We run passenger services at an airport, and our own workshop builds the equipment that we use on the terminal floor. We need a driverless luggage cart: a wheeled base with an open deck, which carries a passenger's case or a small stack of baggage along taught routes.

1. Volume: 60 carts a year.
2. Everyday load: one upright case of up to 30 kg, about 200 by 400 mm on the floor, with its centre up to 250 mm from the middle. Rated load: 200 kg, centred within 100 mm of the middle.
3. The deck is at most 160 mm above the floor.
4. The cart turns on the spot within a 750 mm circle, and is at most 550 mm high, to park under our counters.
5. Two people lift it into a van: at most 40 kg empty.
6. It does at least 0.5 m/s on the level. With the rated load it climbs 1:12 ramps, holds on them without power, and crosses door sills 13 mm high with 1:2 bevels.
7. It works 3 hours per charge. Our chargers give 29 V and 4 A through a three-pin GX20 plug, whose third pin is a pilot. A plugged-in cart must not drive.
8. It stops for people and for stairs, and stops if its side touches someone. A stop button is in reach from either side. Stopping must not depend on software, nor fail through one welded contact.
9. After a stop, one person can push it out of the way.
10. Whatever stands above the deck bears 300 N pushed forward, by a hand or a sliding load.
11. It works indoors on dry stone and carpet; IP20 is enough.
12. We change wheels and batteries ourselves with hand tools.

The designer's answer:

The parts add up to about 34 kg, which I carry as the nominal empty mass, and I reckon every load with 35 kg. Fully loaded the cart then weighs 235 kg, or 2,300 N. A 1:12 ramp takes 2,300/12 = 192 N, and 2% rolling resistance brings that to about 240 N. This and the turning circle shape most of the layout.

**A base that turns inside itself**

A rectangular base with its driven axle at the rear needs castors at one end only. But it turns about that axle. If it is 500 mm wide, its front corners may lie only √(375² − 250²) = 280 mm ahead of the axle. With 75 mm of wheel behind it, that deck has half the area of a round one. So the base is round, 664 mm across, with the axle through its middle. The load's centre can then fall on either side of the axle, and I need castors ahead and behind: four, with 75 mm wheels, beside two 150 mm drive wheels.

**Keeping six wheels on the floor**

In a rigid frame the drive wheels would hang in the air at the foot of a ramp. The castors touch 198 mm ahead of the axle and 246 mm behind it, so the front ones stand 198/12 = 16.5 mm up, and the line between them passes 16.5 × 246/444 = 9 mm above the drive wheels' floor.

Springs over the drive wheels would close that gap, but they can't press harder than the empty cart weighs, or they lift it off its castors. From 343 N of wheel load, 240 N of thrust asks a friction of 0.7.

I use levers instead. On each side a bogie carries the front castor and the drive wheel, and pivots 149.5 mm ahead of the axle. A rocker carries the rear castor, pivots 180 mm behind the axle, and presses on the bogie's heel. With the load in the middle the drive wheels bear 31% of the weight, 720 N, and the ramp asks a friction of 0.33. The share follows the payload. It falls to a fifth in reverse with the load far back, so ramps are best climbed forwards. A bogie swings 2.6° each way, which moves the wheel 10 mm off the castors' line against the 9 needed. A twisted floor is followed only as far as the frame gives; how far that is, and which wheel lifts first, has to be worked out.

The pivots are 12 mm pins in bronze bushes. Both bushes of a pin sit in one reamed bore, so they line up whatever the frame does. Castor arms and rockers are 20 mm aluminium plate. The worst castor load I find on the level is about 90 kg, with the load off on a diagonal; the castors are rated 120.

**Thrust, and a wheel that doesn't hang on its gearbox**

A 100 W motor gives 0.32 N m at 3,000 rpm. Through 40:1 at 85% that is 10.9 N m, or 290 N from both wheels, at 75 rpm and 0.59 m/s. A 25:1 gearhead would be faster but gives 180 N, too little for the ramp. Peak torque is 21 N m, or 560 N; the coupling takes 28 N m and the gearhead 40. A 0.5 N m brake on the motor's rear shaft holds 20 N m at the wheel, 533 N in all against the ramp's 192.

On a sill the drive wheels may bear everything. With the load 100 mm to one side, one wheel takes 1.5 kN. I don't put that on a gearhead's output bearing. Each wheel has its own C45 axle in two 6203 bearings. The wheel's middle lies 60 mm from the inner bearing and the bearings are 24 mm apart, so the outer one takes 60/24 = 2.5 times the load, 3.7 kN of its static 4.75. The 17 mm journal sees 1,490 N × 36 mm = 54 N m, or 112 MPa of the 300 at which C45 yields. A rubber buffer over each bearing block takes the load up into the deck plate. The two drive units lie end to end, with 22 mm between their encoders.

**Frame and bridge**

Floor plate and deck plate are 4 mm aluminium, 102 mm apart. Two 10 mm side rails, a front member, two bent channels and six posts join them, and the rails bring the deck's load to the pivot blocks. The deck surface comes to 137 mm.

The scanner must see over the floor ahead, so two slanted arms carry a bridge at the front, with the scanner's top at 494 mm. In each arm a 10 mm aluminium core runs down through the deck to the floor plate. Of 300 N each core takes 150 N, 201 mm above the deck plate. In its 32 × 10 mm leg that gives 33 MPa across the plate and 14 along it, 47 at the corner.

**Touch, stop and release**

A bumper outside the skirt widens the cart and can catch on luggage, so I first did without one, though the check below shows that the cart needs it. I hold the cover by its top only and let the skirt hang free, about 1.5 mm outside four ribbon switches on curved rails. These and both poles of two stop buttons hold two force-guided relays on, and two motor relays stand in series behind them. No software is in that path, and one welded relay doesn't defeat it. An ordinary stop is made at 0.1 g, so that the case stays put: 0.59²/(2 × 0.98) = 0.18 m, and about 0.27 m with the sensors' delay.

A release button opens the brakes while it is held, so that the cart can be pushed by its bridge.

**Power and leads**

A 24 V, 20 Ah pack holds 480 Wh, which is four hours at 120 W on paper. The charger's pilot pin keeps a motor relay open. Leads cross the couplings in guarded troughs. Those to motor, encoder and brake end on the bogie, with a free run for its travel. Bridge leads meet the base in a plug on each arm's leg, which mates as the bridge is lowered; a printed guide catches the leg first.

**Sixty a year**

That number doesn't pay for press tools. Frame plates are laser cut, and bent or drilled in jigs; bearing blocks and pivot blocks are milled. The bridge's shells and small guides are printed in PA12 powder. Moulds are made for three things only: the formed ABS cover, the window and the polyurethane tread.

Drives are built on the bench and laid on the floor plate, then come rails, members, pivot blocks and electrics. The harness is laid from above. Arms and rockers go on their pins, then deck plate, cover, wheels and bridge. A wheel comes off through its opening in the cover: prise off the disc, undo one M6 screw and hold the wheel at mid-travel. The battery tray drops out below on four M4 screws. The cart must be raised for both.

**Check against the brief**

- Volume: met by the processes chosen.
- Everyday load: met on the level behind the middle, in an ordinary stop. With the case 250 mm back, the common centre is 30 × 250/65 = 115 mm from the middle, and a 0.1 g stop adds about 26; the rear pins stand at 180. Reversing down a ramp adds 22, and the brakes' springs can stop harder: that sum is still to be made, and the pins must move back if it tips. Bridge and wheel arches keep a case from standing so far ahead or beside.
- Rated load: met on the level by the bearing, axle and castor figures above; the deck plate's sag is to be tested.
- Deck: met, 137 mm. Turning circle: met by the cart itself without the bumper, 666 mm over the bridge's bulge; a case that stands crosswise 250 mm back sweeps about 810 mm, and lengthwise 920. Do your routes leave room for that? Height: met, 494 mm.
- Mass: about 34 kg, which leaves 6 for the new scanners, bumper and reserve battery; to be weighed with them.
- Speed: met, 0.59 m/s. Ramp: thrust and holding met; grip on polished stone to be tested.
- Sills: partly missed. The drive wheels take about 400 N at first. Once 10 mm up they bear the whole cart on a 16° slope, which takes 2,300 × tan 16° = 660 N. The front castors, with 38% of the weight, take about 480 N of the 560 at peak, which asks a friction of 0.67. With the load 100 mm forward they need about 700 N, so the cart can't start against a sill. It must roll over it: 41 J at full speed against 18 J of lift. Could the sills on its routes get 1:8 bevels? Then even a wheel that bears 1.5 kN takes only 1,500/8 = 188 N, and 30 to roll, of the 280 that its motor gives at peak.
- Three hours: to be tested. Charger: met for its 4 A by a 10 A socket and a 7.5 A fuse. But if the relay that the pilot opens has welded, a plugged-in cart can drive, so the pilot must open both.
- People and stairs: missed, as these stops run through software, and to be tested. The load hides the scanner's rear view, so the cart reverses at half speed. Safety scanners low at both ends, with drop sensors beside them that look ahead, must open the stop circuit directly; once a person has passed, it must close again without the reset button. The front castors touch only 664/2 − 198 = 134 mm behind the rim, and a stop takes 0.14 m. Where all this fits, with a free view past the bumper, has to be worked out.
- Touch: partly missed. The switches cover 216° of the rim, not the wheels or the middle of the tail, and a flat wall ahead meets the bridge's bulge before the skirt. A post met at full speed with 200 kg may bend a rail. Relays and brakes take 0.1 s to act, so the cart runs on for at least 0.1 × 0.59 + 41/533 = 0.14 m, and a leg could be crushed. A soft switching bumper must go round the whole cart, wheels included, and come off there for a wheel change; the turning circle leaves it (750 − 666)/2 = 42 mm, so a slower speed near people, kept without software, has to be worked out with it.
- Stop buttons: met, one on each side, 446 mm above the floor. Relays: met on paper, to be tested with each contact held shut.
- Pushing: partly missed. It works while the main switch is on, the battery has charge and both stop buttons are up. Rolling takes about 46 N; the gearheads' drag is to be measured. With a flat battery the brakes stay shut. A small reserve battery must then feed them through the release button. Where it sits, how it stays charged, and how a stop still shuts the brakes if that button sticks, have to be worked out.
- 300 N: met at the bridge's floor, 47 MPa of the 240 that 6061-T6 bears. At its top edge the cores see 76 MPa, and the printed shells there are to be tested. Without their help the beam's 3 mm tabs take 150 N × 121 mm × cos 54.5° = 10.5 N m each, or 185 MPa, about where 5052-H32 yields: they need gussets or thicker sheet. IP20: to be tested. Carpet: on a ramp (290 − 192)/2,300 = 4% of the weight is left for rolling, to be measured on yours.
- Service: met with hand tools.

None of these changes is in the model that follows yet. I can't release the cart before it has the scanners, drop sensors, bumper, reserve battery, stiffer beam tabs and a pilot that opens both motor relays. The sills and the room for turning wait for your answer.

design.py (build123d, millimetres) builds the pieces and their assembly, and ends with product, the parts list, where each made piece names the folder of its shop programs. Its other words: bodies: what moves as one, the first standing still; joins: how the copies of a body hold; joints: a tree, each at 0 in the pose drawn; stops: copies that meet at the end of a range; couples: gears, screws, belts and cables; followers: pushed along until they touch; rolls: how it runs on the floor; cables: drawn only; order: each copy with the way it comes from, and how far; show: about six seconds of the product at work; along: threaded on before the wire is fixed; carries: the load of its use; yearly: how many are made in a year; spec: the ratings, loads, sizes and flows of such a product; drives: what moves each axis; tools: tool points with their payload. Part 1 of 4:

FILE: design.py
"""Round, driverless luggage carrier: two drive wheels on the middle line, each linked by a bogie and a rocker to a front and a rear castor, an open deck and a sensor bridge. The front is -y, the left side +x."""

import functools
import math

from build123d import *


# Heights
SKIRT_Z = 20  # skirt above the floor
AXLE_Z = 75
FLOOR_Z = 24  # underside of the floor plate
PLATE_T = 4  # floor plate and deck plate
BAY_H = 102  # room between them
COVER_T = 3
BAY_Z = FLOOR_Z + PLATE_T
CEILING_Z = BAY_Z + BAY_H
PLATE_Z = CEILING_Z + PLATE_T
DECK_Z = PLATE_Z + COVER_T

# Base cover
BASE_R = 332  # at the skirt's lower edge
FLAT_X = 323  # flats at the wheels
FLAT_BLEND_R = 100
DRAFT = 1.5  # the skirt leans in
DECK_EDGE_R = 8
ARCH_R, ARCH_X, ARCH_END_R, ARCH_BLEND_R, ARCH_LEAN = 86, 238, 8, 6, 10
ARCH_HOLE_R = 77  # the wheel rises in it, and comes out through it
NOTCH_Z, NOTCH_FROM, NOTCH_TO = 55, 14.5, 59  # the two notches beside the chin; degrees from the front
TAIL_NOTCH_Z, TAIL_NOTCH_HALF = 78, 18  # for the tail bracket; degrees
NOTCHES = [(NOTCH_FROM, NOTCH_TO, NOTCH_Z), (-NOTCH_TO, -NOTCH_FROM, NOTCH_Z), (180 - TAIL_NOTCH_HALF, 180 + TAIL_NOTCH_HALF, TAIL_NOTCH_Z)]
WAY_R, WAY_W, WAY_FROM, WAY_TO = 311, 26, 54.5, 69  # slots under the arm feet
PLUG_WAY, PLUG_WAY_D, PLUG_WAY_R = (48, 27), 284, 5  # a slot is wider where an arm's plug passes
COVER_POSTS = ((0, -300), (284, 112), (-284, 112), (42, 266))  # the cover is held by its top, so that the skirt hangs free and can give
COVER_FLANGE_D, COVER_FLANGE_T, COVER_POST_HOLE = 20, 2, 20.6  # a post's bonded head, and its hole in the deck plate
COVER_PAD_D, COVER_PAD_T, COVER_PAD_GAP = 12, 2, 1.6  # a rubber washer under each post, so that the cover bears on the deck plate alone
COVER_POST_Z = BAY_Z + COVER_PAD_GAP

# Arms and bridge
ARM_R = 329  # the arms are flush with the skirt
WALL = 2.5
EDGE_R = 5
ARM_ANGLE, ARM_D = 54.5, 303  # the flat inner face of an arm: its direction from the front, and its distance from the middle
FRONT_Y, FRONT_LEAN = -190, 18  # front edge of the arms, at the deck
REAR_Y, REAR_LEAN = -100, 24  # rear face of arms and bridge, at the deck
ARMPIT_Z, ARMPIT_R, BROW_Z = 333, 10, 319  # lower edge of the bridge, at the arms and at its front
BULGE_Z, BULGE_R, BULGE_ANGLE = 300, 500, 5  # the band swells from here on two arcs
TOP_Z, SHOULDER_R = 458, 12
RIM_R = 322  # inside of the band's lower rim
FOOT_D, FOOT_FROM, FOOT_TO, FOOT_H, FOOT_CORNER_R, FOOT_EDGE_R = 281, -40, 104, 15, 28, 12  # pillow at the foot of an arm
LIP_H = 2.5  # the foot reaches down over the deck's round edge
SEAM_X, SEAM, COVER_PLAY = 131, 1, 0.8  # the play lies between a formed and a sintered cover
WINDOW_FROM, WINDOW_TO, WINDOW_T = 334, 444, 1.8
APERTURE_W, APERTURE_H, LEDGE_T = 224, 84, 5  # ledge behind the window
TURRET_Y, TURRET_D, TURRET_TOP_D, TURRET_Z = -283, 48, 40, 494
PAD_W, PAD_L, PAD_H = 64, 66, 3  # raised pad round the turret
KEY_XS, KEY_Y = (-90, 45, 72), -257  # start, pause and call buttons on the bridge
RING_ANGLE, RING_R, RING_Z = 53.5, 320, 41  # the ringed power button in the left notch
DISC_D, DISC_H, DISC_DOME = 134, 11, 2.5

# Sheet and screw sizes
THIN, THIN_R = 2, 2  # brackets: thickness, inner bend radius
THICK, THICK_R = 3, 4  # cross members and bridge beam
CLEAR = {3: 3.4, 4: 4.5, 5: 5.5, 6: 6.6, 8: 9}
PITCH = {3: 0.5, 4: 0.7, 5: 0.8, 6: 1, 8: 1.25}
CAP_HEAD = {3: (5.5, 2.5), 4: (7, 3), 5: (8.5, 4), 6: (10, 5), 8: (13, 6)}  # ISO 4762: head, key
BUTTON_HEAD = {3: (5.7, 1.65, 2), 4: (7.6, 2.2, 2.5), 5: (9.5, 2.75, 3), 8: (14, 4.4, 5)}  # ISO 7380: head, height, key
SUNK_HEAD = {3: (6.7, 2), 4: (9, 2.5), 5: (11.2, 3)}  # ISO 10642: head, key
CLINCH = {4: (5.4, 7.9), 5: (6.4, 8.7)}  # self-clinching nuts: shank, body
INSERT_D, INSERT_L, BOSS_D, BOSS_H = 5, 6, 12, 12  # M4 heat-set inserts and their bosses
DOWEL_D, DOWEL_L, DOWEL_SEAT, DOWEL_HOLE = 5, 12, 4.97, 5.1  # pressed into rails and cores, free in the sheet
DOWEL_SLOT = 6.5  # length of the slot for the second dowel of a tab, along the line of the two
LEAD_IN, LEG_LEAD_IN, CORNER_R = 0.5, 2, 3
EDGE_BREAK = 0.3  # routed on the cut edges of long sheet pieces that a hand meets
TAP_DEPTH = 14  # blind threads in posts, rails, pivot blocks and cores

# Chassis
FLOOR_R, DECK_PLATE_R = 323, 321
WHEEL_BAY_X, WHEEL_BAY_HALF, DECK_BAY_HALF = 267, 68, 63
CASTOR_X, CASTOR_Y, CASTOR_ROOM_R, WELL_MOUTH = 125, 222, 69, 70
TONGUE_X, CORNER_Y = 76, 200  # the floor plate is cut back behind the notches
MEMBER_Y, MEMBER_L, MEMBER_FLANGE, MEMBER_SCREW_Y, MEMBER_SCREW_XS = 39, 330, 30, 20, (-150, 0, 150)
MEMBER_WINDOW, MEMBER_WINDOW_XS = (84, 76), (-105, 0, 105)
POST_D, POST_PLACES = 16, ((38, -262), (38, 158), (68, 275))
RAIL_T, RAIL_FROM, RAIL_TO = 10, -127, 167.5  # side rails: they take the deck's load to the pivot blocks at their ends
RAIL_NOSE = (-104, 72)  # the front end is lower, under the castor arm
RAIL_ARCH, RAIL_WINDOWS = (72, 104), (((92, 81), (44, 62)), ((140, 88), (36, 34)))  # the arch stands over the coupling; windows: place, size
RAIL_FOOT_YS, RAIL_DOWEL_YS, RAIL_TOP_YS, RAIL_END_ZS = (-118, -47, 47, 155), (-82, 135), (-90, 0, 60, 119), (52, 64)
FRONT_SCREW_XS, FRONT_TOP_X, FRONT_LOW_X, FRONT_WINDOWS, FRONT_WINDOW_H = (-150, -45, 45, 150), 165, 195, ((-97, 78), (0, 64), (97, 78)), 64  # front member; windows: x, width
PIVOT_BLOCK, PIVOT_SCREW_X = (30, 25), 10  # four stand between the plates: two against the front member, two against the rails' rear ends
SPLASH_T, SPLASH_H, SPLASH_LUG_ANGLE, SPLASH_LUG_R, SPLASH_LUG_W, SPLASH_LUG_T = 2, 58, 70, 77, 10, 4  # walls round the rear castors' wells

# Contact edges: ribbon switches on curved rails, which the skirt presses when it meets something
RIBBON_ANGLES, RIBBON_ARC, RIBBON_POST_ARC = (29, -29, 133, -133), 54, 50  # degrees: their middles from the front, their length, and from post to post
RIBBON_Z, RIBBON_W, RIBBON_T = 67, 12, 4
RIBBON_R, RIBBON_RAIL_W = 322, 7  # a rail's outer face; the skirt stands 1.5 off the ribbon
RIBBON_POST_D, RIBBON_POST_R, RIBBON_EYE_D = 12, 312, 14
RIBBON_POST_Z = RIBBON_Z + RIBBON_W

# Bogies and rockers
CASTOR_D, CASTOR_W, CASTOR_H, CASTOR_TRAIL = 75, 30, 100, 24
CASTOR_PLATE, CASTOR_HOLES, CASTOR_T, CASTOR_HUB, CASTOR_RACE, CASTOR_RACE_H, CASTOR_AXLE = (67, 77), (51.5, 61.5), 2.5, 33, 50, 9, 8
CARRIER, CARRIER_T = (72, 82), 20  # castor arms and rockers: the pad over the castor, and their thickness
CARRIER_TOP = CASTOR_H + CARRIER_T
PIVOT_Z = CASTOR_H + CARRIER_T / 2
FORK_DEPTH, FORK_R, EAR_IN, EAR_OUT, EAR_END, EAR_NOTCH = 17, 5, 14, 30, 11, 6.5  # each is forked round its pivot block: the slot beyond the pin, the ears' widths, and their ends
SWING_D, SWING_NECK_Y, ROCKER_R = 281, -106, 320  # a castor arm stays inside the arm's plug and clear of the rail; a rocker stays inside the skirt
HEEL_AT, HEEL_END, HEEL_Z = (240, 43), 52, 96  # a rocker's lever bears on the heel of the bearing block
HEEL_PAD_D, HEEL_PAD_R, HEEL_STEM_D, HEEL_STEM_L, LEVER_TIP = 20, 60, 8, 8, (24, 10)  # the lever's tip: width, and length beyond the pad's middle
BOGIE_SWING, ROCKER_SWING = 2.6, 3.8  # degrees each way: the drive wheel moves 10 off the castors' line, and the foot of a 1:12 ramp takes 9
STOP_PAD_D, FLOOR_PAD, ROCKER_PAD = 20, (20, 4), (98, 4)  # rubber stops under the block and over the lever: y, height
DECK_PAD_D, DECK_PAD = 40, (10, 15)  # buffer of 70 Shore A over the block: it bears the loaded robot on a sill, and is squeezed over the last of the swing; y, height
PIN_D, PIN_PLAY, PIN_HEAD_D, PIN_HEAD_H, PIN_TIP = 12, 0.04, 16, 3, 3
BUSH_D, BUSH_L, BUSH_FLANGE_D, BUSH_FLANGE = 18, 12, 24, 3
END_PLAY, GRIP_PLAY = 0.25, 0.8
FORK_W = PIVOT_BLOCK[0] + 2 * (BUSH_FLANGE + END_PLAY)
PIN_GRIP = EAR_IN + FORK_W + EAR_OUT + GRIP_PLAY
E_CLIP_D, E_CLIP_OD, E_CLIP_T, E_GROOVE_W = 9, 18.5, 1.1, 1.3  # DIN 6799

# Drive, from the middle outward along the axle
RATIO = 40
BLOCK_X, BLOCK_L, BLOCK_W, BLOCK_Z, BLOCK_H = 170, 94, 60, 40, 70
BLOCK_WALL, BLOCK_GAP, BLOCK_GAP_Z = 10, 42, 50
BLOCK_END = BLOCK_X + BLOCK_L
NOSE_X, NOSE_Y = BLOCK_X + BLOCK_WALL + BLOCK_GAP, -110  # the block reaches forward under the castor arm
NOSE_MIDDLE = (NOSE_X + BLOCK_END) / 2
SWING_SCREWS_Y, SWING_SCREW_PITCH, SWING_SCREW_DEPTH = -70, (22, 56), 18
RAIL_X = NOSE_X - (FORK_W - PIVOT_BLOCK[0] + RAIL_T) / 2
FRONT_PIVOT, REAR_PIVOT = (180, RAIL_FROM - RAIL_T - PIVOT_BLOCK[1] / 2), (RAIL_X - PIVOT_SCREW_X, RAIL_TO + PIVOT_BLOCK[1] / 2)
BEARING_D, BEARING_OD, BEARING_W, BEARING_RING_D, SHOULDER_D = 17, 40, 12, 24.4, 35  # 6203-2RS
SPACER_L, CAP_PILOT, CAP_T, CAP_D, CAP_PCD, CAP_BORE = 12, 2, 4, 60, 50, 23
SPACER_PLAY, BEARING_FLOAT = 0.1, 0.2  # the spacer lies between the inner rings; the outer rings aren't clamped
OUTER_BEARING_X = BLOCK_END - CAP_PILOT - BEARING_W
INNER_BEARING_X = OUTER_BEARING_X - SPACER_L - BEARING_W
GEAR_D, GEAR_L, GEAR_SPIGOT_D, GEAR_SPIGOT_H, GEAR_PCD, GEAR_FLANGE_T, GEAR_ACCESS_D = 60, 64, 40, 3, 52, 10, 9  # 60 mm planetary gearhead face
SHAFT_D, GEAR_SHAFT_L = 14, 27
MOTOR_D, MOTOR_L, MOTOR_FLANGE_T, MOTOR_PILOT_D, MOTOR_PCD, MOTOR_SHAFT_D, MOTOR_SHAFT_L = 57, 56, 5, 50, 70, 8, 22  # 60 mm servo flange
MOTOR_KEY_W, OUTLET, OUTLET_BACK = 3, (16, 10, 16), 20
BRAKE_D, BRAKE_L, BRAKE_PCD, BRAKE_DISC, BRAKE_PLATE, BRAKE_BORE, BRAKE_HUB_D, BRAKE_HUB_L = 46, 25, 40, 4, 2.5, 6, 10.5, 8
ENCODER_D, ENCODER_L, ENCODER_FLANGE_T = 32, 14, 3
MOTOR_X = BLOCK_X - GEAR_L
BRAKE_X = MOTOR_X - MOTOR_L
ENCODER_X = BRAKE_X - BRAKE_L
COUPLING_D, COUPLING_L, COUPLING_HUB = 38, 34, 13
COUPLING_X = BLOCK_X + GEAR_SHAFT_L - COUPLING_HUB  # both shafts end with their hubs, clear of the slider
KEY_W, KEY_SEAT_W, KEY_DEPTH, KEY_RISE, COUPLING_KEY_L, WHEEL_KEY_L = 5, 4.97, 3, 2.3, 12, 20  # DIN 6885, P9 in the axle
AXLE_X = COUPLING_X + COUPLING_L - COUPLING_HUB
AXLE_STEP_X, COLLAR_D, SEAT_D, SEAT_PLAY = 222, 22, 15, 0.02
JOURNAL_FIT = 0.01  # k6 under the bearings
CLIP_GROOVE_D, CLIP_GROOVE_W, CLIP_T = 16.2, 1.1, 1  # DIN 471
WHEEL_X, WHEEL_D, WHEEL_W, TREAD_T, TREAD_EDGE_R, TREAD_CROWN = 272, 150, 40, 7, 3, 0.5
HUB_D = WHEEL_D - 2 * TREAD_T
HUB_DISH_D, HUB_DISH_H, HUB_BOSS_D, HUB_POCKET_D, HUB_WEB = 120, 8, 30, 118, 8
HUB_HOLE_D, HUB_HOLE_PCD, HUB_HOLES = 24, 76, 6
HOOK_GROOVE_D, HOOK_GROOVE_W, HOOK_GROOVE_Z = 122, 4, 2.5  # below the hub's face
HOOK_T, HOOK_W, HOOK_BARB, HOOK_PLAY, PRY_SLOT = 1.6, 12, 0.8, 0.3, (10, 7)
SPIGOT_ARC, SPIGOT_H, SPIGOT_PLAY = 70, 7, 0.2  # three ribs centre the disc in the hub's dish; degrees
AXLE_END = WHEEL_X + WHEEL_W - HUB_DISH_H - 0.5
COUPLING_KEY_X, WHEEL_KEY_X = 213.5, 288
WASHER_D, WASHER_T = 26, 4
GUARD_T, GUARD_Z, GUARD_W, GUARD_L, GUARD_EAR, GUARD_SCREW, GUARD_PLAY = 2.5, 107, 26, 76, 14, (45, 119), 0.5  # over the coupling

# Inside the arms and the bridge
CORE_T, CORE_TOP_Z, CORE_FOOT, CORE_HEAD = 10, 402, (4, 60), (-91, -67)  # foot and head: from, to, across the arm
CORE_D = ARM_D + WALL
LEG, LEG_SCREW_TS, CORE_DOWEL_T, CORE_SCREW_T, ACCESS_D = (28, 60), (34, 54), 44, 14, 10  # the core's leg stands on the floor plate, its shoulder on the deck plate
CORE_TAB_HOLES, CORE_TAB_DOWELS, CORE_SHELL_HOLES = ((-64, 366), (-70, 381)), ((-58, 352), (-76, 395)), ((14, 175), (-35, 290))  # across the arm, height
LEG_WAY = (21, 92)  # notch in the deck plate for leg, plug and leads
ARM_PLUG, ARM_PLUG_NOSE, ARM_PLUG_HOLES, ARM_PLUG_GAP = (39, 13, 20), (30, 7, 6), 22, 0.5  # plugs on the legs, sockets on the floor plate
ARM_PLUG_BOSS = (7, 5)  # a plug stands on two bosses, so that the leg passes 5 from the socket
GUIDE_T, GUIDE_WALL, GUIDE_PLAY, GUIDE_FUNNEL, LEG_CHAMFER = 2.5, 5, 0.5, (3.2, 14), 1.5  # the guide's funnel catches a leg that stands 5 off, before plug and socket meet
ARM_PLUG_D, ARM_SOCKET_Z = CORE_D - ARM_PLUG_BOSS[1] - ARM_PLUG[1] / 2, BAY_Z + GUIDE_T
ARM_PLUG_FACE, ARM_PLUG_Z = ARM_PLUG_D - ARM_PLUG[1] / 2, ARM_SOCKET_Z + ARM_PLUG[2] + ARM_PLUG_GAP
BEAM_Z, BEAM_R, BEAM_TAB, BEAM_TAB_LEAN, BEAM_FLANGE_W, BEAM_FLANGE_L = 335, 320, (-84, -46), 22, 250, 35
BEAM_TOP = BEAM_Z + THICK
SHELL_BOSS_R, CENTRE_BOSS_ANGLE, ARM_BOSS_ANGLE = 311, 19, 29
PANEL_LOW_W, PANEL_TOP_W, PANEL_H = 456, 392, 123
PANEL_TOP_XS, PANEL_TOP_V, PANEL_LOW_X, PANEL_LOW_V = (-178, 0, 178), 115, 110, 27
SPEAKER_AT, RESET_AT, RELEASE_AT = (-70, 62), (62, 62), (92, 62)  # on the rear panel
STOP_X, STOP_Y, STOP_Z = 150, -210, 419  # a stop button stands upright behind each shoulder of the bridge, ahead of anything that a load can reach
POD_W, POD_BACK, POD_H, POD_EAR, POD_EAR_T, POD_SCREW_X, POD_SCREW_V, POD_WAY = 40, 17, 66, 14, 3, 27, 58, (26, 52)
SCANNER_W, SCANNER_Z, SCANNER_BODY_H, SCANNER_HOLES, SCANNER_PORT_Z = 60, 407, 47, 40, 16
STAND_W, STAND_L, STAND_FOOT, STAND_SCREW_X, STAND_SCREW_PITCH = 100, 56, 24, 63, 32
CAMERA, CAMERA_TILT, CAMERA_Y, CAMERA_V, CAMERA_HOLES, CAMERA_PORT_X = (80, 25, 22), 15, -286, 35, 45, 35
CAMERA_BRACKET_W, CAMERA_BRACKET_H, CAMERA_FOOT, CAMERA_SCREW_Y, CAMERA_SCREW_PITCH = 64, 50, 26, 16, 40
RANGER, RANGER_HOLES, RANGER_EYE_D = (16, 40, 12), 32, 10
AHEAD_AT, AHEAD_TURN, AHEAD_TILT, AHEAD_V = (110, -232), 10, 50, 13  # these two look down through the beam, with nothing before their lenses
AHEAD_BRACKET, AHEAD_NUTS = (44, 25, 24), ((-12, 15), (12, 15))  # width, height, foot
AHEAD_WINDOW, AHEAD_WINDOW_Y = (36, 36), -24
SPEAKER_W, SPEAKER_H, SPEAKER_HOLES, GRILLE_D, GRILLE_PITCH = 40, 18, 33, 4, 7
ANTENNA, ANTENNA_AT = (40, 14, 1.5), (72, -290)
STOP_D, STOP_COLLAR_D, STOP_COLLAR_H, STOP_HEAD_D, STOP_HEAD_H, STOP_RISE, STOP_TRAVEL, STOP_NECK, STOP_DEEP = 16, 20, 5, 30, 14, 27, 4, 9.5, 28
STOP_NUT_H, STOP_BLOCK, STOP_TAB = 4, (8.8, 17.8), 6
STOP_HOLE, BUTTON_HOLE, SOCKET_HOLE, SWITCH_HOLE = 16.2, 16.2, 20.2, (32, 19.2)  # panel holes of these standard parts
BUTTON_D, BUTTON_DEEP, BUTTON_TAB, BUTTON_TRAVEL = 16, 26, 7, 2.5

# Electrics in the base
TRAY_Z = FLOOR_Z  # both trays are screwed up against the floor plate, and come out below
BATTERY, BATTERY_Y, BATTERY_PORT, BATTERY_PORT_Z = (300, 70, 88), -82, (8, 24, 30), 64
STRAP_W, STRAP_FOOT, STRAP_SCREW_X, STRAP_SCREW_PITCH, STRAP_PLAY = 44, 24, 165, 22, 0.5
PAD, PAD_X, FOAM_T = (24, 40, 5), 132, 3.5  # the foam is squeezed by 30%
TRAY_L, TRAY_H, TRAY_TAB, TRAY_SCREW_PITCH, TRAY_PLAY = 400, 24, (444, 56), 38, 1
TRAY_W = BATTERY[1] + 2 * (STRAP_PLAY + THIN)
HATCH, HATCH_Y, HATCH_LAP, HATCH_TAB, HATCH_SCREW_PITCH = (404, 90), 88, 3, (442, 62), 44  # opening for the electrics; its tray laps over the edges
DRIVER, DRIVER_AT, DRIVER_HOLES, DRIVER_BASE = (58, 84, 25), (248, 122), (44, 74), 5
COMPUTER, COMPUTER_AT, COMPUTER_HOLES = (144, 78, 46), (128, HATCH_Y), (134, 60)
PORTS, PORT_PITCH, PORT_Z, PORT_DEEP, PLUG_L = 6, 12.5, 24, 5, 35  # all of its sockets face the middle; a USB or RJ45 plug stands PLUG_L out
TERMINAL_Y, TERMINAL_H = 24, 8
EAR_T = 2
BOARD_T, STANDOFF_H, STANDOFF_AF = 1.6, 10, 5.5
POWER_BOARD_Z, CONTROL_BOARD_Z = TRAY_Z + STANDOFF_H, BAY_Z + STANDOFF_H
POWER_BOARD, POWER_BOARD_AT, POWER_BOARD_HOLES = (204, 84), (-98, HATCH_Y), [(x, y) for x in (-97, -14, 97) for y in (-37, 37)]
CONTROL_BOARD, CONTROL_BOARD_AT, CONTROL_BOARD_HOLES = (82, 64), (0, 216), [(x, y) for x in (-36, 36) for y in (-27, 27)]
POWER_PLUGS = {"battery": (88, 16), "left driver": (-40, 16), "right driver": (-58, 16), "computer": (95, -13), "fan": (96, 0), "button": (96, -25), "left brake": (4, -35), "right brake": (16, -35),
               "control": (-48, -35), "scanner": (-96, -22), "stop": (-96, -3), "front edge": (-86, -8), "rear edge": (-86, 6), "charge port": (-94, 22), "charger": (-78, 34)}
CONTROL_PLUGS = {"power": (-17, -26), "computer": (20, -26), "drivers": (35, -8), "bridge": (-35, -2), "rear sensors": (-22, 26)}
FUSE_HOLDER, FUSE_X, FUSE_HOLES, FUSE_POLES = (22, 56, 20), 188, 40, 16
FAN_W, FAN_T, FAN_BORE, FAN_HOLES, FAN_AT, FAN_GUARD_T, FILTER_T = 40, 10, 37.4, 32, (0, 160), 2, 3
VENT_D, VENT_PCD = 7, 29
DROP_SENSOR, DROP_AT, DROP_HOLES, DROP_FACE_D, DROP_EYE_D = (40, 16, 14), (42, -290), 32, 10, 20
DROP_STANDOFF_H = 20  # keeps the floor beyond the sensors' blind 30 mm
DROP_Z = BAY_Z + DROP_STANDOFF_H
TAIL_Y, TAIL_W, TAIL_H, TAIL_FOOT, TAIL_PORT_Z, TAIL_SCREW_X, TAIL_SCREW_Y = 310, 190, 52, 26, 50, 36, 293
SOCKET_X, REAR_EYE_X, SWITCH_BODY, SWITCH_HOLES, SWITCH_POLES, SWITCH_STUD = -48, 84, (51, 19, 38), 42.2, 20, 9
SOCKET_D, SOCKET_FLANGE, SOCKET_FRONT, SOCKET_BACK, SOCKET_BORE, SOCKET_PCD, SOCKET_PIN, SOCKET_CUP, SOCKET_NUT = 20, (24, 2.5), 13, 8.5, 17, 11, 2.5, 5, 23  # GX20
SOCKET_PRESS = 0.02  # its pins in the insert, and the insert in the shell
RING_W, RING_H, RING_FOOT, RING_SCREW_R, RING_SCREW_T = 54, 32, 32, 299, 16
XT60_PITCH = 7.2
CABLE_BEND = 3.6
ARM_CABLE_D, ARM_CABLE_ZS = 309.5, (86, 108, 125, 147, 346)
ARM_PLACES = ((68, -34.5), (73.5, -28.5), (78.5, -24.5), (82.5, -21.5))  # side by side: across the arm, at its foot and its head
P_CLIP_D, P_CLIP_W, P_CLIP_T, P_CLIP_SCREW, P_CLIP_END, P_CLIP_XS, P_CLIP_Z = 6, 10, 1.2, 11, 16, (-143, -45), 80
P_CLIP_H = 2 * P_CLIP_T + 0.2

# The load
CASE, CASE_AT, CASE_TURN, CASE_R, CASE_LIFT = (178, 410, 474), (-12, 74), 4, 32, 16
CASE_SEAM_X, CASE_HINGE_ZS, CASE_RIVET_ZS, CASE_RIVET_D = -16, (105, 400), (60, 180, 250, 325, 440), 6

UP, DOWN = (0, 0, 1), (0, 0, -1)
SIDES = (1, -1)
BOTTOM = (Align.CENTER, Align.CENTER, Align.MIN)
TOP = (Align.CENTER, Align.CENTER, Align.MAX)


def sin(angle):
    return math.sin(math.radians(angle))


def cos(angle):
    return math.cos(math.radians(angle))


def tan(angle):
    return math.tan(math.radians(angle))


def polar(angle, r, across=0):
    """A place in plan: r from the middle at an angle from the front, then across to the left."""
    return r * sin(angle) + across * cos(angle), -r * cos(angle) + across * sin(angle)


def on_arm(d, t, z, side=1):
    """A point of an arm: d outward, t across it toward the rear."""
    x, y = polar(ARM_ANGLE, d, t)
    return side * x, y, z


def outward(side=1):
    return side * sin(ARM_ANGLE), -cos(ARM_ANGLE), 0


def front_y(z):
    return FRONT_Y - (z - DECK_Z) * tan(FRONT_LEAN)


def rear_y(z):
    return REAR_Y - (z - DECK_Z) * tan(REAR_LEAN)


def grid(centre, size):
    return [(centre[0] + i * size[0] / 2, centre[1] + j * size[1] / 2) for i in SIDES for j in SIDES]


def circle_of(diameter, count, start=0):
    return [(diameter / 2 * cos(start + 360 / count * k), diameter / 2 * sin(start + 360 / count * k)) for k in range(count)]


def facing(point, way):
    return Location(Plane(origin=point, z_dir=way))


REAR = Plane(origin=(0, rear_y(BEAM_Z), BEAM_Z), x_dir=(-1, 0, 0), z_dir=(0, cos(REAR_LEAN), sin(REAR_LEAN)))
CAMERA_FACE, AHEAD_FACE = (Plane(origin=(0, 0, 0), x_dir=(1, 0, 0), z_dir=(0, -cos(tilt), -sin(tilt))) for tilt in (CAMERA_TILT, AHEAD_TILT))


def on_rails(ys):
    return [(s * RAIL_X, y) for s in SIDES for y in ys]


# Screw patterns that two or more pieces share, in plan
SWING_SCREWS = grid((NOSE_MIDDLE, SWING_SCREWS_Y), SWING_SCREW_PITCH)
MEMBER_SCREWS = [(x, j * MEMBER_SCREW_Y) for j in SIDES for x in MEMBER_SCREW_XS]
POSTS = [(s * x, y) for x, y in POST_PLACES for s in SIDES]
FRONT_SCREWS = [(x, RAIL_FROM - RAIL_T / 2) for x in FRONT_SCREW_XS]
PIVOTS = [(s * x, y) for x, y in (FRONT_PIVOT, REAR_PIVOT) for s in SIDES]
PILLAR_FEET = [(x + s * PIVOT_SCREW_X, y) for x, y in PIVOTS for s in SIDES] + POSTS + on_rails(RAIL_FOOT_YS) + FRONT_SCREWS
PILLAR_HEADS = POSTS + on_rails(RAIL_TOP_YS) + FRONT_SCREWS
RAIL_DOWELS = on_rails(RAIL_DOWEL_YS)
RIBBON_POSTS = [polar(angle + s * RIBBON_POST_ARC / 2, RIBBON_POST_R) for angle in RIBBON_ANGLES for s in SIDES]
SPLASH_GUARDS = [Location((s * CASTOR_X, CASTOR_Y, BAY_Z), (0, 0, -s * math.degrees(math.atan2(CASTOR_X, CASTOR_Y)))) for s in SIDES]  # each faces the middle
SPLASH_LUGS = [polar(s * SPLASH_LUG_ANGLE, SPLASH_LUG_R) for s in SIDES]
SPLASH_SCREWS = [tuple((guard * Pos(*lug)).position)[:2] for guard in SPLASH_GUARDS for lug in SPLASH_LUGS]
CORE_SCREWS, LEG_SCREWS, CORE_DOWELS = ([on_arm(CORE_D + CORE_T / 2, t, 0, s)[:2] for s in SIDES for t in ts] for ts in ([CORE_SCREW_T], LEG_SCREW_TS, [CORE_DOWEL_T]))
CORE_PLUG_HOLES = [(CORE_DOWEL_T + s * ARM_PLUG_HOLES / 2, ARM_PLUG_Z + ARM_PLUG[2] / 2) for s in SIDES]
ARM_SOCKET_SCREWS = [on_arm(ARM_PLUG_D, t, 0, s)[:2] for s in SIDES for t, _ in CORE_PLUG_HOLES]
STRAP_SCREWS = grid((0, BATTERY_Y), (2 * STRAP_SCREW_X, STRAP_SCREW_PITCH))
FUSE_SCREWS = grid((0, BATTERY_Y), (2 * FUSE_X, FUSE_HOLES))
TRAY_SCREWS = grid((0, BATTERY_Y), (2 * RAIL_X, TRAY_SCREW_PITCH))
HATCH_SCREWS = grid((0, HATCH_Y), (2 * RAIL_X, HATCH_SCREW_PITCH))
BRACKET_SCREWS = [(s * TAIL_SCREW_X, TAIL_SCREW_Y) for s in SIDES] + [polar(RING_ANGLE, RING_SCREW_R, s * RING_SCREW_T) for s in SIDES]
POWER_STANDOFFS = [(POWER_BOARD_AT[0] + x, POWER_BOARD_AT[1] + y) for x, y in POWER_BOARD_HOLES]
CONTROL_STANDOFFS = [(CONTROL_BOARD_AT[0] + x, CONTROL_BOARD_AT[1] + y) for x, y in CONTROL_BOARD_HOLES]
COMPUTER_SCREWS = grid(COMPUTER_AT, COMPUTER_HOLES)
DROP_EYES = [(s * DROP_AT[0], DROP_AT[1]) for s in SIDES]
DROP_STANDOFFS = [(x + s * DROP_HOLES / 2, y) for x, y in DROP_EYES for s in SIDES]
FLOOR_SCREWS = [p for s in SIDES for p in grid((s * DRIVER_AT[0], DRIVER_AT[1]), DRIVER_HOLES)] + CONTROL_STANDOFFS + DROP_STANDOFFS
P_CLIP_SCREWS = [(x, P_CLIP_Z + P_CLIP_SCREW) for x in P_CLIP_XS]  # x, z in the front member
FAN_SCREWS = grid(FAN_AT, (FAN_HOLES, FAN_HOLES))
FAN_VENTS = [(FAN_AT[0] + x, FAN_AT[1] + y) for x, y in circle_of(VENT_PCD, 8, 22.5)]
STAND_SCREWS = grid((0, TURRET_Y + 4), (2 * STAND_SCREW_X, STAND_SCREW_PITCH))
CAMERA_SCREWS = [(s * CAMERA_SCREW_PITCH / 2, CAMERA_Y + CAMERA_SCREW_Y) for s in SIDES]
AHEAD_PLACES = [Location((s * AHEAD_AT[0], AHEAD_AT[1]), s * AHEAD_TURN) for s in SIDES]
AHEAD_SCREWS = [tuple((place * Pos(*nut)).position)[:2] for place in AHEAD_PLACES for nut in AHEAD_NUTS]
CENTRE_BOSSES = [polar(s * CENTRE_BOSS_ANGLE, SHELL_BOSS_R) for s in SIDES]
ARM_BOSSES = [polar(s * ARM_BOSS_ANGLE, SHELL_BOSS_R) for s in SIDES]
PANEL_TOP_SCREWS = [(x, PANEL_TOP_V) for x in PANEL_TOP_XS]
PANEL_LOW_SCREWS = [(s * PANEL_LOW_X, PANEL_LOW_V) for s in SIDES]
POD_SCREWS = [(s * STOP_X + j * POD_SCREW_X, POD_SCREW_V) for s in SIDES for j in SIDES]
GRILLE = [(SPEAKER_AT[0] + i * GRILLE_PITCH, SPEAKER_AT[1] + j * GRILLE_PITCH) for i in range(-2, 3) for j in range(-2, 3) if abs(i * j) < 2]


def holes(places, diameter):
    """Round holes, as a sketch to subtract."""
    with BuildSketch() as sketch:
        with Locations(*places):
            Circle(diameter / 2)
    return sketch.sketch


def bent_strip(points, t, r):
    """The section of bent sheet: points run along one face, and the metal lies to their left."""
    p = [Vector(*q) for q in points]
    ways = [(b - a).normalized() for a, b in zip(p, p[1:])]
    left = [Vector(-w.Y, w.X) for w in ways]
    other = [q + (a + b) * (t / (1 + a.dot(b))) for q, a, b in zip(p, [left[0], *left], [*left, left[-1]])]
    with BuildSketch() as strip:
        Polygon(*p, *other[::-1], align=None)
        for k in range(1, len(p) - 1):
            outer, inner = (p[k], other[k]) if ways[k - 1].cross(ways[k]).Z > 0 else (other[k], p[k])
            fillet(strip.vertices().sort_by_distance(outer)[0], r + t)
            fillet(strip.vertices().sort_by_distance(inner)[0], r)
    return strip.sketch


def ring_section(r0, r1, z0, z1):
    with BuildSketch() as sketch:
        with Locations((r0, z0)):
            Rectangle(r1 - r0, z1 - z0, align=Align.MIN)
    return sketch.sketch


def both_ends(point, way, length):
    """The two mouths of a through hole."""
    return [facing(Vector(point) + Vector(way) * (s * length / 2), Vector(way) * s) for s in SIDES]


def creases(part):
    """The edges at which two faces meet at an angle."""
    faces = {}
    for face in part.faces():
        for edge in face.edges():
            faces.setdefault(edge, []).append(face)
    return ShapeList(e for e, f in faces.items() if len(f) == 2 and f[0].normal_at(e @ 0.5).get_angle(f[1].normal_at(e @ 0.5)) > 10)


# ---------------------------------------------------------------- covers


@functools.cache
def base_body(wall=0):
    """The base with its two wheel arches; with a wall, the room inside."""
    with BuildPart() as drum:
        with BuildSketch(Plane.XY.offset(SKIRT_Z)) as plan:
            Circle(BASE_R - wall)
            Rectangle(2 * (FLAT_X - wall), 3 * BASE_R, mode=Mode.INTERSECT)
            fillet(plan.vertices().filter_by(lambda v: abs(v.Y) > 1), FLAT_BLEND_R - wall)
        extrude(amount=200, taper=DRAFT)
    with BuildPart() as body:
        with Locations((0, 0, SKIRT_Z)):
            Box(3 * BASE_R, 3 * BASE_R, DECK_Z - wall - SKIRT_Z, align=BOTTOM)
        with BuildSketch(Plane.XY.offset(AXLE_Z)) as arch:
            Polygon((ARCH_X - ARCH_LEAN + wall, 0), (1.5 * BASE_R, 0), (1.5 * BASE_R, ARCH_R - wall), (ARCH_X + wall, ARCH_R - wall), align=None)
            fillet(arch.vertices().group_by(Axis.Y)[-1].sort_by(Axis.X)[0], ARCH_END_R - wall)
        revolve(axis=Axis((0, 0, AXLE_Z), (1, 0, 0)), revolution_arc=180)
        deck = body.faces().filter_by(Plane.XY).sort_by(Axis.Z)[-1]
        fillet([e for e in deck.edges() if abs(e.center().Y) < ARCH_R and e.center().X > 0], ARCH_BLEND_R + wall)
        split(bisect_by=Plane.YZ)
        mirror(about=Plane.YZ)
        add(drum.part, mode=Mode.INTERSECT)
        skirt = [f for f in body.faces() if f.bounding_box().min.Z < SKIRT_Z + 1]
        fillet([e for f in skirt for e in f.edges() if e.bounding_box().min.Z > DECK_Z - 10], DECK_EDGE_R - wall)
    return body.part


def make_base_cover():
    with BuildPart() as cover:
        add(base_body())
        add(base_body(COVER_T), mode=Mode.SUBTRACT)
        with BuildSketch(Plane.YZ):  # wheel openings
            with Locations((0, AXLE_Z)):
                Circle(ARCH_HOLE_R)
        through = extrude(amount=BASE_R, both=True, mode=Mode.PRIVATE)
        add(through - Box(2 * WHEEL_X, BASE_R, 4 * DECK_Z, mode=Mode.PRIVATE), mode=Mode.SUBTRACT)
        for start, end, height in NOTCHES:
            with BuildSketch():
                Polygon((0, 0), polar(start, 2 * BASE_R), polar(end, 2 * BASE_R), align=None)
            extrude(amount=height, mode=Mode.SUBTRACT)
        with BuildSketch(Plane.XY.offset(CEILING_Z)):
            SlotArc(CenterArc((0, 0), WAY_R, WAY_FROM - 90, WAY_TO - WAY_FROM), WAY_W)
            with Locations(Location(on_arm(PLUG_WAY_D, CORE_DOWEL_T, 0), (0, 0, ARM_ANGLE))):
                RectangleRounded(*PLUG_WAY, PLUG_WAY_R, align=(Align.CENTER, Align.MAX))
            mirror(about=Plane.YZ)
        extrude(amount=DECK_Z - CEILING_Z + 1, mode=Mode.SUBTRACT)
    return cover.part


def make_cover_post():
    """Bonded under the cover's top, in a jig; the origin is the mouth of its insert."""
    r, head, high = BOSS_D / 2, COVER_FLANGE_D / 2, PLATE_Z - COVER_POST_Z
    with BuildPart() as post:
        with BuildSketch(Plane.XZ):
            Polygon((0, 0), (r, 0), (r, high - COVER_FLANGE_D), (head, high - COVER_FLANGE_T), (head, high), (0, high), align=None)
        revolve(axis=Axis.Z)
        Cylinder(INSERT_D / 2, INSERT_L + 4, align=BOTTOM, mode=Mode.SUBTRACT)
    return post.part


@functools.cache
def tower_drum(wall=0):
    """The front half of the surface that arms and bridge lie in: upright, then swelling to the band, with a round shoulder."""
    with BuildPart() as drum:
        with BuildSketch(Plane.XZ) as section:
            with BuildLine():
                upright = Line((ARM_R - wall, AXLE_Z), (ARM_R - wall, BULGE_Z))
                hollow = JernArc(upright @ 1, upright % 1, BULGE_R + wall, -BULGE_ANGLE)
                swell = JernArc(hollow @ 1, hollow % 1, BULGE_R - wall, 3 * BULGE_ANGLE)
                Polyline(swell @ 1, (0, (swell @ 1).Y), (0, AXLE_Z), upright @ 0)
            make_face()
            with Locations((0, TOP_Z - wall)):
                Rectangle(3 * ARM_R, 100, align=(Align.CENTER, Align.MIN), mode=Mode.SUBTRACT)
            fillet(section.vertices().group_by(Axis.Y)[-1].sort_by(Axis.X)[-1], SHOULDER_R - wall)
        revolve(axis=Axis.Z, revolution_arc=-180)
    return drum.part


@functools.cache
def tower_body(wall=0):
    """Both arms and the bridge as one body; with a wall, the room inside, which is open below."""
    low, high = CEILING_Z - 10, TOP_Z + 20
    front, rear = wall / cos(FRONT_LEAN), wall / cos(REAR_LEAN)
    armpit = (front_y(ARMPIT_Z + wall) + front, ARMPIT_Z + wall)
    with BuildPart() as body:
        with BuildSketch(Plane.YZ) as side:
            Polygon((front_y(low) + front, low), (rear_y(low) - rear, low), (rear_y(high) - rear, high), (-ARM_R - 20, high), (-ARM_R - 20, BROW_Z + wall), armpit, align=None)
            fillet(side.vertices().sort_by_distance(armpit)[0], ARMPIT_R + wall)
        extrude(amount=BASE_R, both=True)
        add(tower_drum(wall), mode=Mode.INTERSECT)
        fillet([e for e in creases(body.part) if e.bounding_box().max.Z > CEILING_Z], EDGE_R - wall)
        with BuildSketch():  # the opening between the arms
            Circle(BASE_R + 20 if wall else RIM_R)
            for s in SIDES:
                with Locations(Rot(0, 0, s * ARM_ANGLE) * Pos(0, -ARM_D - wall)):
                    Rectangle(2 * BASE_R, 100, align=(Align.CENTER, Align.MAX), mode=Mode.SUBTRACT)
        extrude(amount=BEAM_Z - wall / 2, mode=Mode.SUBTRACT)
    return body.part


def panel_outline(gap=0):
    with BuildSketch() as outline:
        Polygon((-PANEL_LOW_W / 2 + gap, 0), (PANEL_LOW_W / 2 - gap, 0), (PANEL_TOP_W / 2 - gap, PANEL_H - gap), (-PANEL_TOP_W / 2 + gap, PANEL_H - gap), align=None)
        fillet(outline.vertices().group_by(Axis.Y)[-1], 10 - gap)
    return outline.sketch


@functools.cache
def tower_shell():
    """The hollow tower with the opening for its rear panel, and the lugs and bosses that screws go into."""
    with BuildPart() as lugs:
        with BuildSketch(REAR.offset(-THIN)):
            with Locations(*[(x, v + BOSS_D / 2) for x, v in PANEL_TOP_SCREWS]):
                SlotOverall(2 * BOSS_D, BOSS_D, rotation=90)
        extrude(amount=-INSERT_L - 3)
        with BuildSketch(Plane.XY.offset(BEAM_TOP)):
            for angle in (CENTRE_BOSS_ANGLE, -CENTRE_BOSS_ANGLE, ARM_BOSS_ANGLE, -ARM_BOSS_ANGLE):
                with Locations(Rot(0, 0, angle) * Pos(0, -SHELL_BOSS_R - BOSS_D)):
                    SlotCenterToCenter(2 * BOSS_D, BOSS_D, rotation=90)
        extrude(amount=BOSS_H)
        add(tower_drum(WALL - 0.5), mode=Mode.INTERSECT)
    with BuildPart() as shell:
        add(tower_body())
        add(tower_body(WALL), mode=Mode.SUBTRACT)
        with BuildSketch(REAR.offset(1)):
            add(panel_outline())
            Rectangle(PANEL_LOW_W, 4, align=(Align.CENTER, Align.MAX))
        extrude(amount=-WALL - 2, mode=Mode.SUBTRACT)
        add(lugs.part)
        with BuildSketch(REAR.offset(-THIN)):
            add(holes(PANEL_TOP_SCREWS, INSERT_D))
        extrude(amount=-INSERT_L - 3, mode=Mode.SUBTRACT)
        with BuildSketch(Plane.XY.offset(BEAM_TOP)):
            add(holes(CENTRE_BOSSES + ARM_BOSSES, INSERT_D))
        extrude(amount=INSERT_L + 3, mode=Mode.SUBTRACT)
    return shell.part


@functools.cache
def make_left_arm_shell():
    with BuildPart() as pillow:
        with BuildSketch(Plane.XY.offset(DECK_Z - LIP_H)):
            with Locations(Rot(0, 0, ARM_ANGLE) * Pos(FOOT_FROM, -FOOT_D)):
                RectangleRounded(FOOT_TO - FOOT_FROM, 80, FOOT_CORNER_R, align=(Align.MIN, Align.MAX))
        extrude(amount=FOOT_H + LIP_H)
        fillet(pillow.edges().group_by(Axis.Z)[-1], FOOT_EDGE_R)
        add(tower_drum(), mode=Mode.INTERSECT)
        add(tower_body(WALL), mode=Mode.SUBTRACT)
    with BuildPart() as deck:  # what the foot stands on, with a seam's room
        with BuildSketch(Plane.XZ) as section:
            add(ring_section(0, ARM_R + SEAM / 2, AXLE_Z, DECK_Z + COVER_PLAY))
            fillet(section.vertices().group_by(Axis.Y)[-1].sort_by(Axis.X)[-1], DECK_EDGE_R)
        revolve(axis=Axis.Z, revolution_arc=-180)
    with BuildPart() as shell:
        add(tower_shell())
        split(bisect_by=Plane.YZ.offset(SEAM_X + SEAM / 2))
        add(pillow.part)
        split(bisect_by=Plane.XY.offset(DECK_Z - LIP_H))
        add(deck.part, mode=Mode.SUBTRACT)
        with Locations(*[facing(on_arm(ARM_D, t, z), -Vector(outward())) for t, z in CORE_SHELL_HOLES]):
            CounterSinkHole(CLEAR[3] / 2, SUNK_HEAD[3][0] / 2, WALL + 1, 90)
    return shell.part


def make_right_arm_shell():
    with BuildPart() as shell:
        add(make_left_arm_shell())
        mirror(about=Plane.YZ, mode=Mode.REPLACE)
    return shell.part


def window_zone(more=0):
    with BuildPart() as zone:
        with Locations((0, -ARM_R, WINDOW_FROM - more)):
            Box(2 * SEAM_X - SEAM + 2 * more, 80, WINDOW_TO - WINDOW_FROM + 2 * more, align=BOTTOM)
    return zone.part


def make_bridge_centre():
    with BuildPart() as ledge:
        add(window_zone(3))
        add(tower_drum(1), mode=Mode.INTERSECT)
        add(tower_drum(LEDGE_T), mode=Mode.SUBTRACT)
    with BuildPart() as recess:
        add(window_zone(COVER_PLAY))
        add(tower_drum(WINDOW_T + 0.05), mode=Mode.SUBTRACT)
    with BuildPart() as centre:
        add(tower_shell())
        add(ledge.part)
        Box(2 * SEAM_X - SEAM, 3 * ARM_R, 2 * TOP_Z, align=BOTTOM, mode=Mode.INTERSECT)
        add(recess.part, mode=Mode.SUBTRACT)
        with BuildSketch(Plane.XZ.offset(ARM_R - 30)):  # the camera looks through here
            with Locations((0, (WINDOW_FROM + WINDOW_TO) / 2 + 4)):
                RectangleRounded(APERTURE_W, APERTURE_H, 10)
        extrude(amount=50, mode=Mode.SUBTRACT)
        with BuildSketch(Plane.XY.offset(TOP_Z)):
            with Locations((0, TURRET_Y)):
                RectangleRounded(PAD_W, PAD_L, 16)
        extrude(amount=PAD_H)
        fillet(centre.edges().group_by(Axis.Z)[-1], PAD_H / 2)
        with BuildSketch(Plane.XY.offset(TOP_Z - WALL)):
            add(holes([(0, TURRET_Y)], TURRET_D + 2))
            add(holes([(x, KEY_Y) for x in KEY_XS], BUTTON_HOLE + 0.2))
        extrude(amount=WALL + PAD_H, mode=Mode.SUBTRACT)
    return centre.part


def make_window():
    """Black to the eye, and clear to the camera's infrared."""
    with BuildPart() as window:
        add(window_zone())
        add(tower_drum(), mode=Mode.INTERSECT)
        add(tower_drum(WINDOW_T), mode=Mode.SUBTRACT)
    return window.part


def make_rear_panel():
    with BuildPart() as panel:
        with BuildSketch():
            add(panel_outline(SEAM))
            add(holes(PANEL_TOP_SCREWS + PANEL_LOW_SCREWS, CLEAR[4]), mode=Mode.SUBTRACT)
            add(holes(POD_SCREWS, CLINCH[4][0]), mode=Mode.SUBTRACT)
            add(holes([RESET_AT, RELEASE_AT], BUTTON_HOLE), mode=Mode.SUBTRACT)
            with Locations(*[(s * STOP_X, POD_SCREW_V) for s in SIDES]):
                RectangleRounded(*POD_WAY, CORNER_R, mode=Mode.SUBTRACT)
            add(holes(grid(SPEAKER_AT, (SPEAKER_HOLES, SPEAKER_HOLES)), CLEAR[3]), mode=Mode.SUBTRACT)
            add(holes(GRILLE, GRILLE_D), mode=Mode.SUBTRACT)
        extrude(amount=THIN)
    return panel.part


def make_stop_pod():
    """A hollow wedge on the rear panel, with a level top for a stop button; the origin is the button's seat."""
    panel = Plane(origin=REAR.origin - Vector(0, STOP_Y, STOP_Z), x_dir=REAR.x_dir, z_dir=REAR.z_dir)
    with BuildPart() as pod:
        with Locations((0, POD_BACK, 0)):
            Box(POD_W, POD_H, POD_H, align=(Align.CENTER, Align.MAX, Align.MAX))
        fillet(pod.edges().filter_by(Axis.Z).group_by(Axis.Y)[-1], 2 * WALL)
        with BuildSketch(panel):
            with Locations((0, POD_SCREW_V)):
                SlotOverall(2 * POD_SCREW_X + POD_EAR, POD_EAR)
                with GridLocations(2 * POD_SCREW_X, 0, 2, 1):
                    Circle(CLEAR[4] / 2, mode=Mode.SUBTRACT)
        extrude(amount=POD_EAR_T)
        with Locations((0, POD_BACK - WALL, -WALL)):
            Box(POD_W - 2 * WALL, POD_H, POD_H - 2 * WALL, align=(Align.CENTER, Align.MAX, Align.MAX), mode=Mode.SUBTRACT)
        split(bisect_by=panel)
        Hole(STOP_HOLE / 2, WALL)
    return pod.part

def make_wheel_disc():
    """Its rim stands on the hub at z = 0, and three stiff ribs centre it. Three hooks catch in the hub's groove on ramps, which hold 50 N and let go to a blade in the rim's notch."""
    r, hook, barb = DISC_D / 2, HUB_DISH_D / 2 - HOOK_PLAY, HUB_DISH_D / 2 + HOOK_BARB
    crest, tip = -HOOK_GROOVE_Z - HOOK_BARB, HOOK_PLAY - HOOK_GROOVE_Z - HOOK_GROOVE_W
    with BuildPart() as hooks:
        with BuildSketch(Plane.XZ):
            Polygon((hook - HOOK_T, tip), (hook - 0.3, tip), (barb, crest - 0.5), (barb, crest), (hook, HOOK_PLAY - HOOK_GROOVE_Z), (hook, DISC_H - 1), (hook - HOOK_T, DISC_H - 1), align=None)
        revolve(axis=Axis.Z)
        with BuildSketch(Plane.XY.offset(-DISC_H)):
            with PolarLocations(hook, 3):
                Rectangle(HOOK_W, HOOK_W)
        extrude(amount=2 * DISC_H, mode=Mode.INTERSECT)
    with BuildPart() as ribs:
        for turn in (60, 180, 300):
            with BuildSketch(Plane.XZ.rotated((0, 0, turn - SPIGOT_ARC / 2))) as section:
                add(ring_section(HUB_DISH_D / 2 - SPIGOT_PLAY - WALL, HUB_DISH_D / 2 - SPIGOT_PLAY, -SPIGOT_H, DISC_H - 1))
                chamfer(section.vertices().sort_by_distance((r, -SPIGOT_H))[0], 2 * LEAD_IN)
            revolve(axis=Axis.Z, revolution_arc=SPIGOT_ARC)
    with BuildPart() as disc:
        with BuildSketch(Plane.XZ) as section:
            with BuildLine():
                TangentArc((0, DISC_H + DISC_DOME), (r, DISC_H), tangent=(1, 0))
                Polyline((r, DISC_H), (r, 0), (r - WALL, 0), (r - WALL, DISC_H - WALL))
                TangentArc((0, DISC_H + DISC_DOME - WALL), (r - WALL, DISC_H - WALL), tangent=(1, 0))
                Line((0, DISC_H + DISC_DOME - WALL), (0, DISC_H + DISC_DOME))
            make_face()
            fillet(section.vertices().sort_by_distance((r, DISC_H))[0], WALL)
        revolve(axis=Axis.Z)
        add(hooks.part)
        add(ribs.part)
        with Locations((-r, 0, 0)):
            Box(3 * WALL, *PRY_SLOT, align=BOTTOM, mode=Mode.SUBTRACT)
    return disc.part


# ---------------------------------------------------------------- chassis


def wheel_bays(half):
    with BuildSketch() as bays:
        with GridLocations(2 * WHEEL_BAY_X + 100, 0, 2, 1):
            RectangleRounded(100, 2 * half, 8)
    return bays.sketch


def make_floor_plate():
    with BuildPart() as plate:
        with BuildSketch():
            Circle(FLOOR_R)
            with Locations((0, TAIL_Y - 5)):  # up to the tail bracket
                Rectangle(2 * FLAT_X - 14, 3 * FLOOR_R, align=(Align.CENTER, Align.MAX), mode=Mode.INTERSECT)
            add(wheel_bays(WHEEL_BAY_HALF), mode=Mode.SUBTRACT)
            add(holes(grid((0, 0), (2 * CASTOR_X, 2 * CASTOR_Y)), 2 * CASTOR_ROOM_R), mode=Mode.SUBTRACT)
            with Locations(*[Pos(0, 0, -BAY_Z) * guard for guard in SPLASH_GUARDS]):  # the rear wells are open to the rim
                Rectangle(WELL_MOUTH, 2 * CASTOR_ROOM_R, align=(Align.CENTER, Align.MIN), mode=Mode.SUBTRACT)
            with GridLocations(2 * TONGUE_X + FLOOR_R, 0, 2, 1):  # behind the notches
                with Locations((0, -CORNER_Y)):
                    Rectangle(FLOOR_R, FLOOR_R, align=(Align.CENTER, Align.MAX), mode=Mode.SUBTRACT)
            with Locations(Rot(0, 0, RING_ANGLE + 180) * Pos(0, RING_R - 8)):  # for the power button's bracket
                Rectangle(RING_W + 8, 30, align=(Align.CENTER, Align.MIN), mode=Mode.SUBTRACT)
            for y, size in ((BATTERY_Y, (TRAY_L + 2 * TRAY_PLAY, TRAY_W + 2 * TRAY_PLAY)), (HATCH_Y, HATCH)):  # over the two trays
                with Locations((0, y)):
                    Rectangle(*size, mode=Mode.SUBTRACT)
        extrude(amount=PLATE_T)
        fillet(creases(plate.part).filter_by(Axis.Z), CORNER_R)
        with BuildSketch():
            for places, diameter in (([*MEMBER_SCREWS, *PILLAR_FEET, *LEG_SCREWS, *COVER_POSTS], CLEAR[5]), (TRAY_SCREWS + HATCH_SCREWS, CLEAR[4]), (FLOOR_SCREWS + ARM_SOCKET_SCREWS, CLEAR[3]),
                                     (CORE_SCREWS, ACCESS_D), (DROP_EYES, DROP_EYE_D), (FAN_VENTS, VENT_D)):
                add(holes(places, diameter))
            for places, diameter in ((BRACKET_SCREWS, 4), (FAN_SCREWS + SPLASH_SCREWS, 3)):  # M4, M3
                add(holes(places, diameter))
        extrude(amount=PLATE_T, mode=Mode.SUBTRACT)
        for places, lead_in in ((RAIL_DOWELS, LEAD_IN), (CORE_DOWELS, LEG_LEAD_IN)):
            with Locations(*[(x, y, PLATE_T) for x, y in places]):
                CounterSinkHole(DOWEL_HOLE / 2, DOWEL_HOLE / 2 + lead_in, PLATE_T, 90)
    return plate.part


def make_deck_plate():
    with BuildPart() as plate:
        with BuildSketch():
            Circle(DECK_PLATE_R)
            Rectangle(2 * FLAT_X - 24, 2 * DECK_PLATE_R, mode=Mode.INTERSECT)
            add(wheel_bays(DECK_BAY_HALF), mode=Mode.SUBTRACT)
            add(holes(COVER_POSTS, COVER_POST_HOLE), mode=Mode.SUBTRACT)
            for s in SIDES:
                with Locations(Location(on_arm(PLUG_WAY_D, sum(LEG_WAY) / 2, 0, s), (0, 0, s * ARM_ANGLE))):
                    RectangleRounded(LEG_WAY[1] - LEG_WAY[0], 50, CORNER_R, align=(Align.CENTER, Align.MAX), mode=Mode.SUBTRACT)
            add(holes(CORE_SCREWS, CLEAR[5]), mode=Mode.SUBTRACT)
        extrude(amount=PLATE_T)
        with Locations(*[(x, y, PLATE_T) for x, y in MEMBER_SCREWS + PILLAR_HEADS + PIVOTS + RIBBON_POSTS]):
            CounterSinkHole(CLEAR[5] / 2, SUNK_HEAD[5][0] / 2, PLATE_T, 90)
    return plate.part


def make_cross_member():
    """A channel; its web's outer face is y = 0."""
    with BuildPart() as member:
        with BuildSketch(Plane.YZ):
            add(bent_strip([(-MEMBER_FLANGE, 0), (0, 0), (0, BAY_H), (-MEMBER_FLANGE, BAY_H)], THICK, THICK_R))
        extrude(amount=MEMBER_L / 2, both=True)
        with BuildSketch(Plane.XZ):
            with Locations(*[(x, BAY_H / 2) for x in MEMBER_WINDOW_XS]):
                RectangleRounded(*MEMBER_WINDOW, 12)
        extrude(amount=THICK, mode=Mode.SUBTRACT)
        with BuildSketch():
            add(holes([(x, MEMBER_SCREW_Y - MEMBER_Y) for x in MEMBER_SCREW_XS], CLINCH[5][0]))
        extrude(amount=BAY_H, mode=Mode.SUBTRACT)
    return member.part


def tapped_post(diameter, length):
    with BuildPart() as post:
        Cylinder(diameter / 2, length, align=BOTTOM)
        chamfer(post.edges().filter_by(GeomType.CIRCLE), LEAD_IN)
        with Locations(facing((0, 0, length), UP), facing((0, 0, 0), DOWN)):
            Hole(5 / 2, TAP_DEPTH + 3)  # M5
    return post.part


def make_deck_post():
    return tapped_post(POST_D, BAY_H)


def make_ribbon_post():
    return tapped_post(RIBBON_POST_D, CEILING_Z - RIBBON_POST_Z)


def ribbon_band(r0, r1):
    """Part of a ring about the robot's middle; its own middle is toward -y."""
    with BuildSketch() as band:
        Circle(r1)
        Circle(r0, mode=Mode.SUBTRACT)
        Polygon((0, 0), *[polar(s * RIBBON_ARC / 2, 2 * r1) for s in (-1, 1)], align=None, mode=Mode.INTERSECT)
    return band.sketch


def make_ribbon_rail():
    """Hangs from the deck plate by an eye at each end; it is narrow between them, where a castor swings past."""
    inner, eyes = RIBBON_R - RIBBON_RAIL_W, [s * RIBBON_POST_ARC / 2 for s in SIDES]
    with BuildPart() as rail:
        with BuildSketch() as outline:
            add(ribbon_band(inner, RIBBON_R))
            with Locations(*[Location(polar(angle, RIBBON_POST_R), angle) for angle in eyes]):
                with Locations((0, RIBBON_EYE_D / 2)):
                    RectangleRounded(RIBBON_EYE_D, RIBBON_EYE_D + 2, 5, align=(Align.CENTER, Align.MAX))
            fillet([outline.vertices().sort_by_distance(polar(angle, inner, s * RIBBON_EYE_D / 2))[0] for angle in eyes for s in SIDES], 2)
            add(holes([polar(angle, RIBBON_POST_R) for angle in eyes], CLEAR[5]), mode=Mode.SUBTRACT)
        extrude(amount=RIBBON_W)
    return rail.part


def edgeways(places, way):
    """Mouths of holes in the edge of a plate that stands between floor and deck; each place is (along, height above the floor)."""
    return [facing((u, z - BAY_Z, RAIL_T / 2), way) for u, z in places]
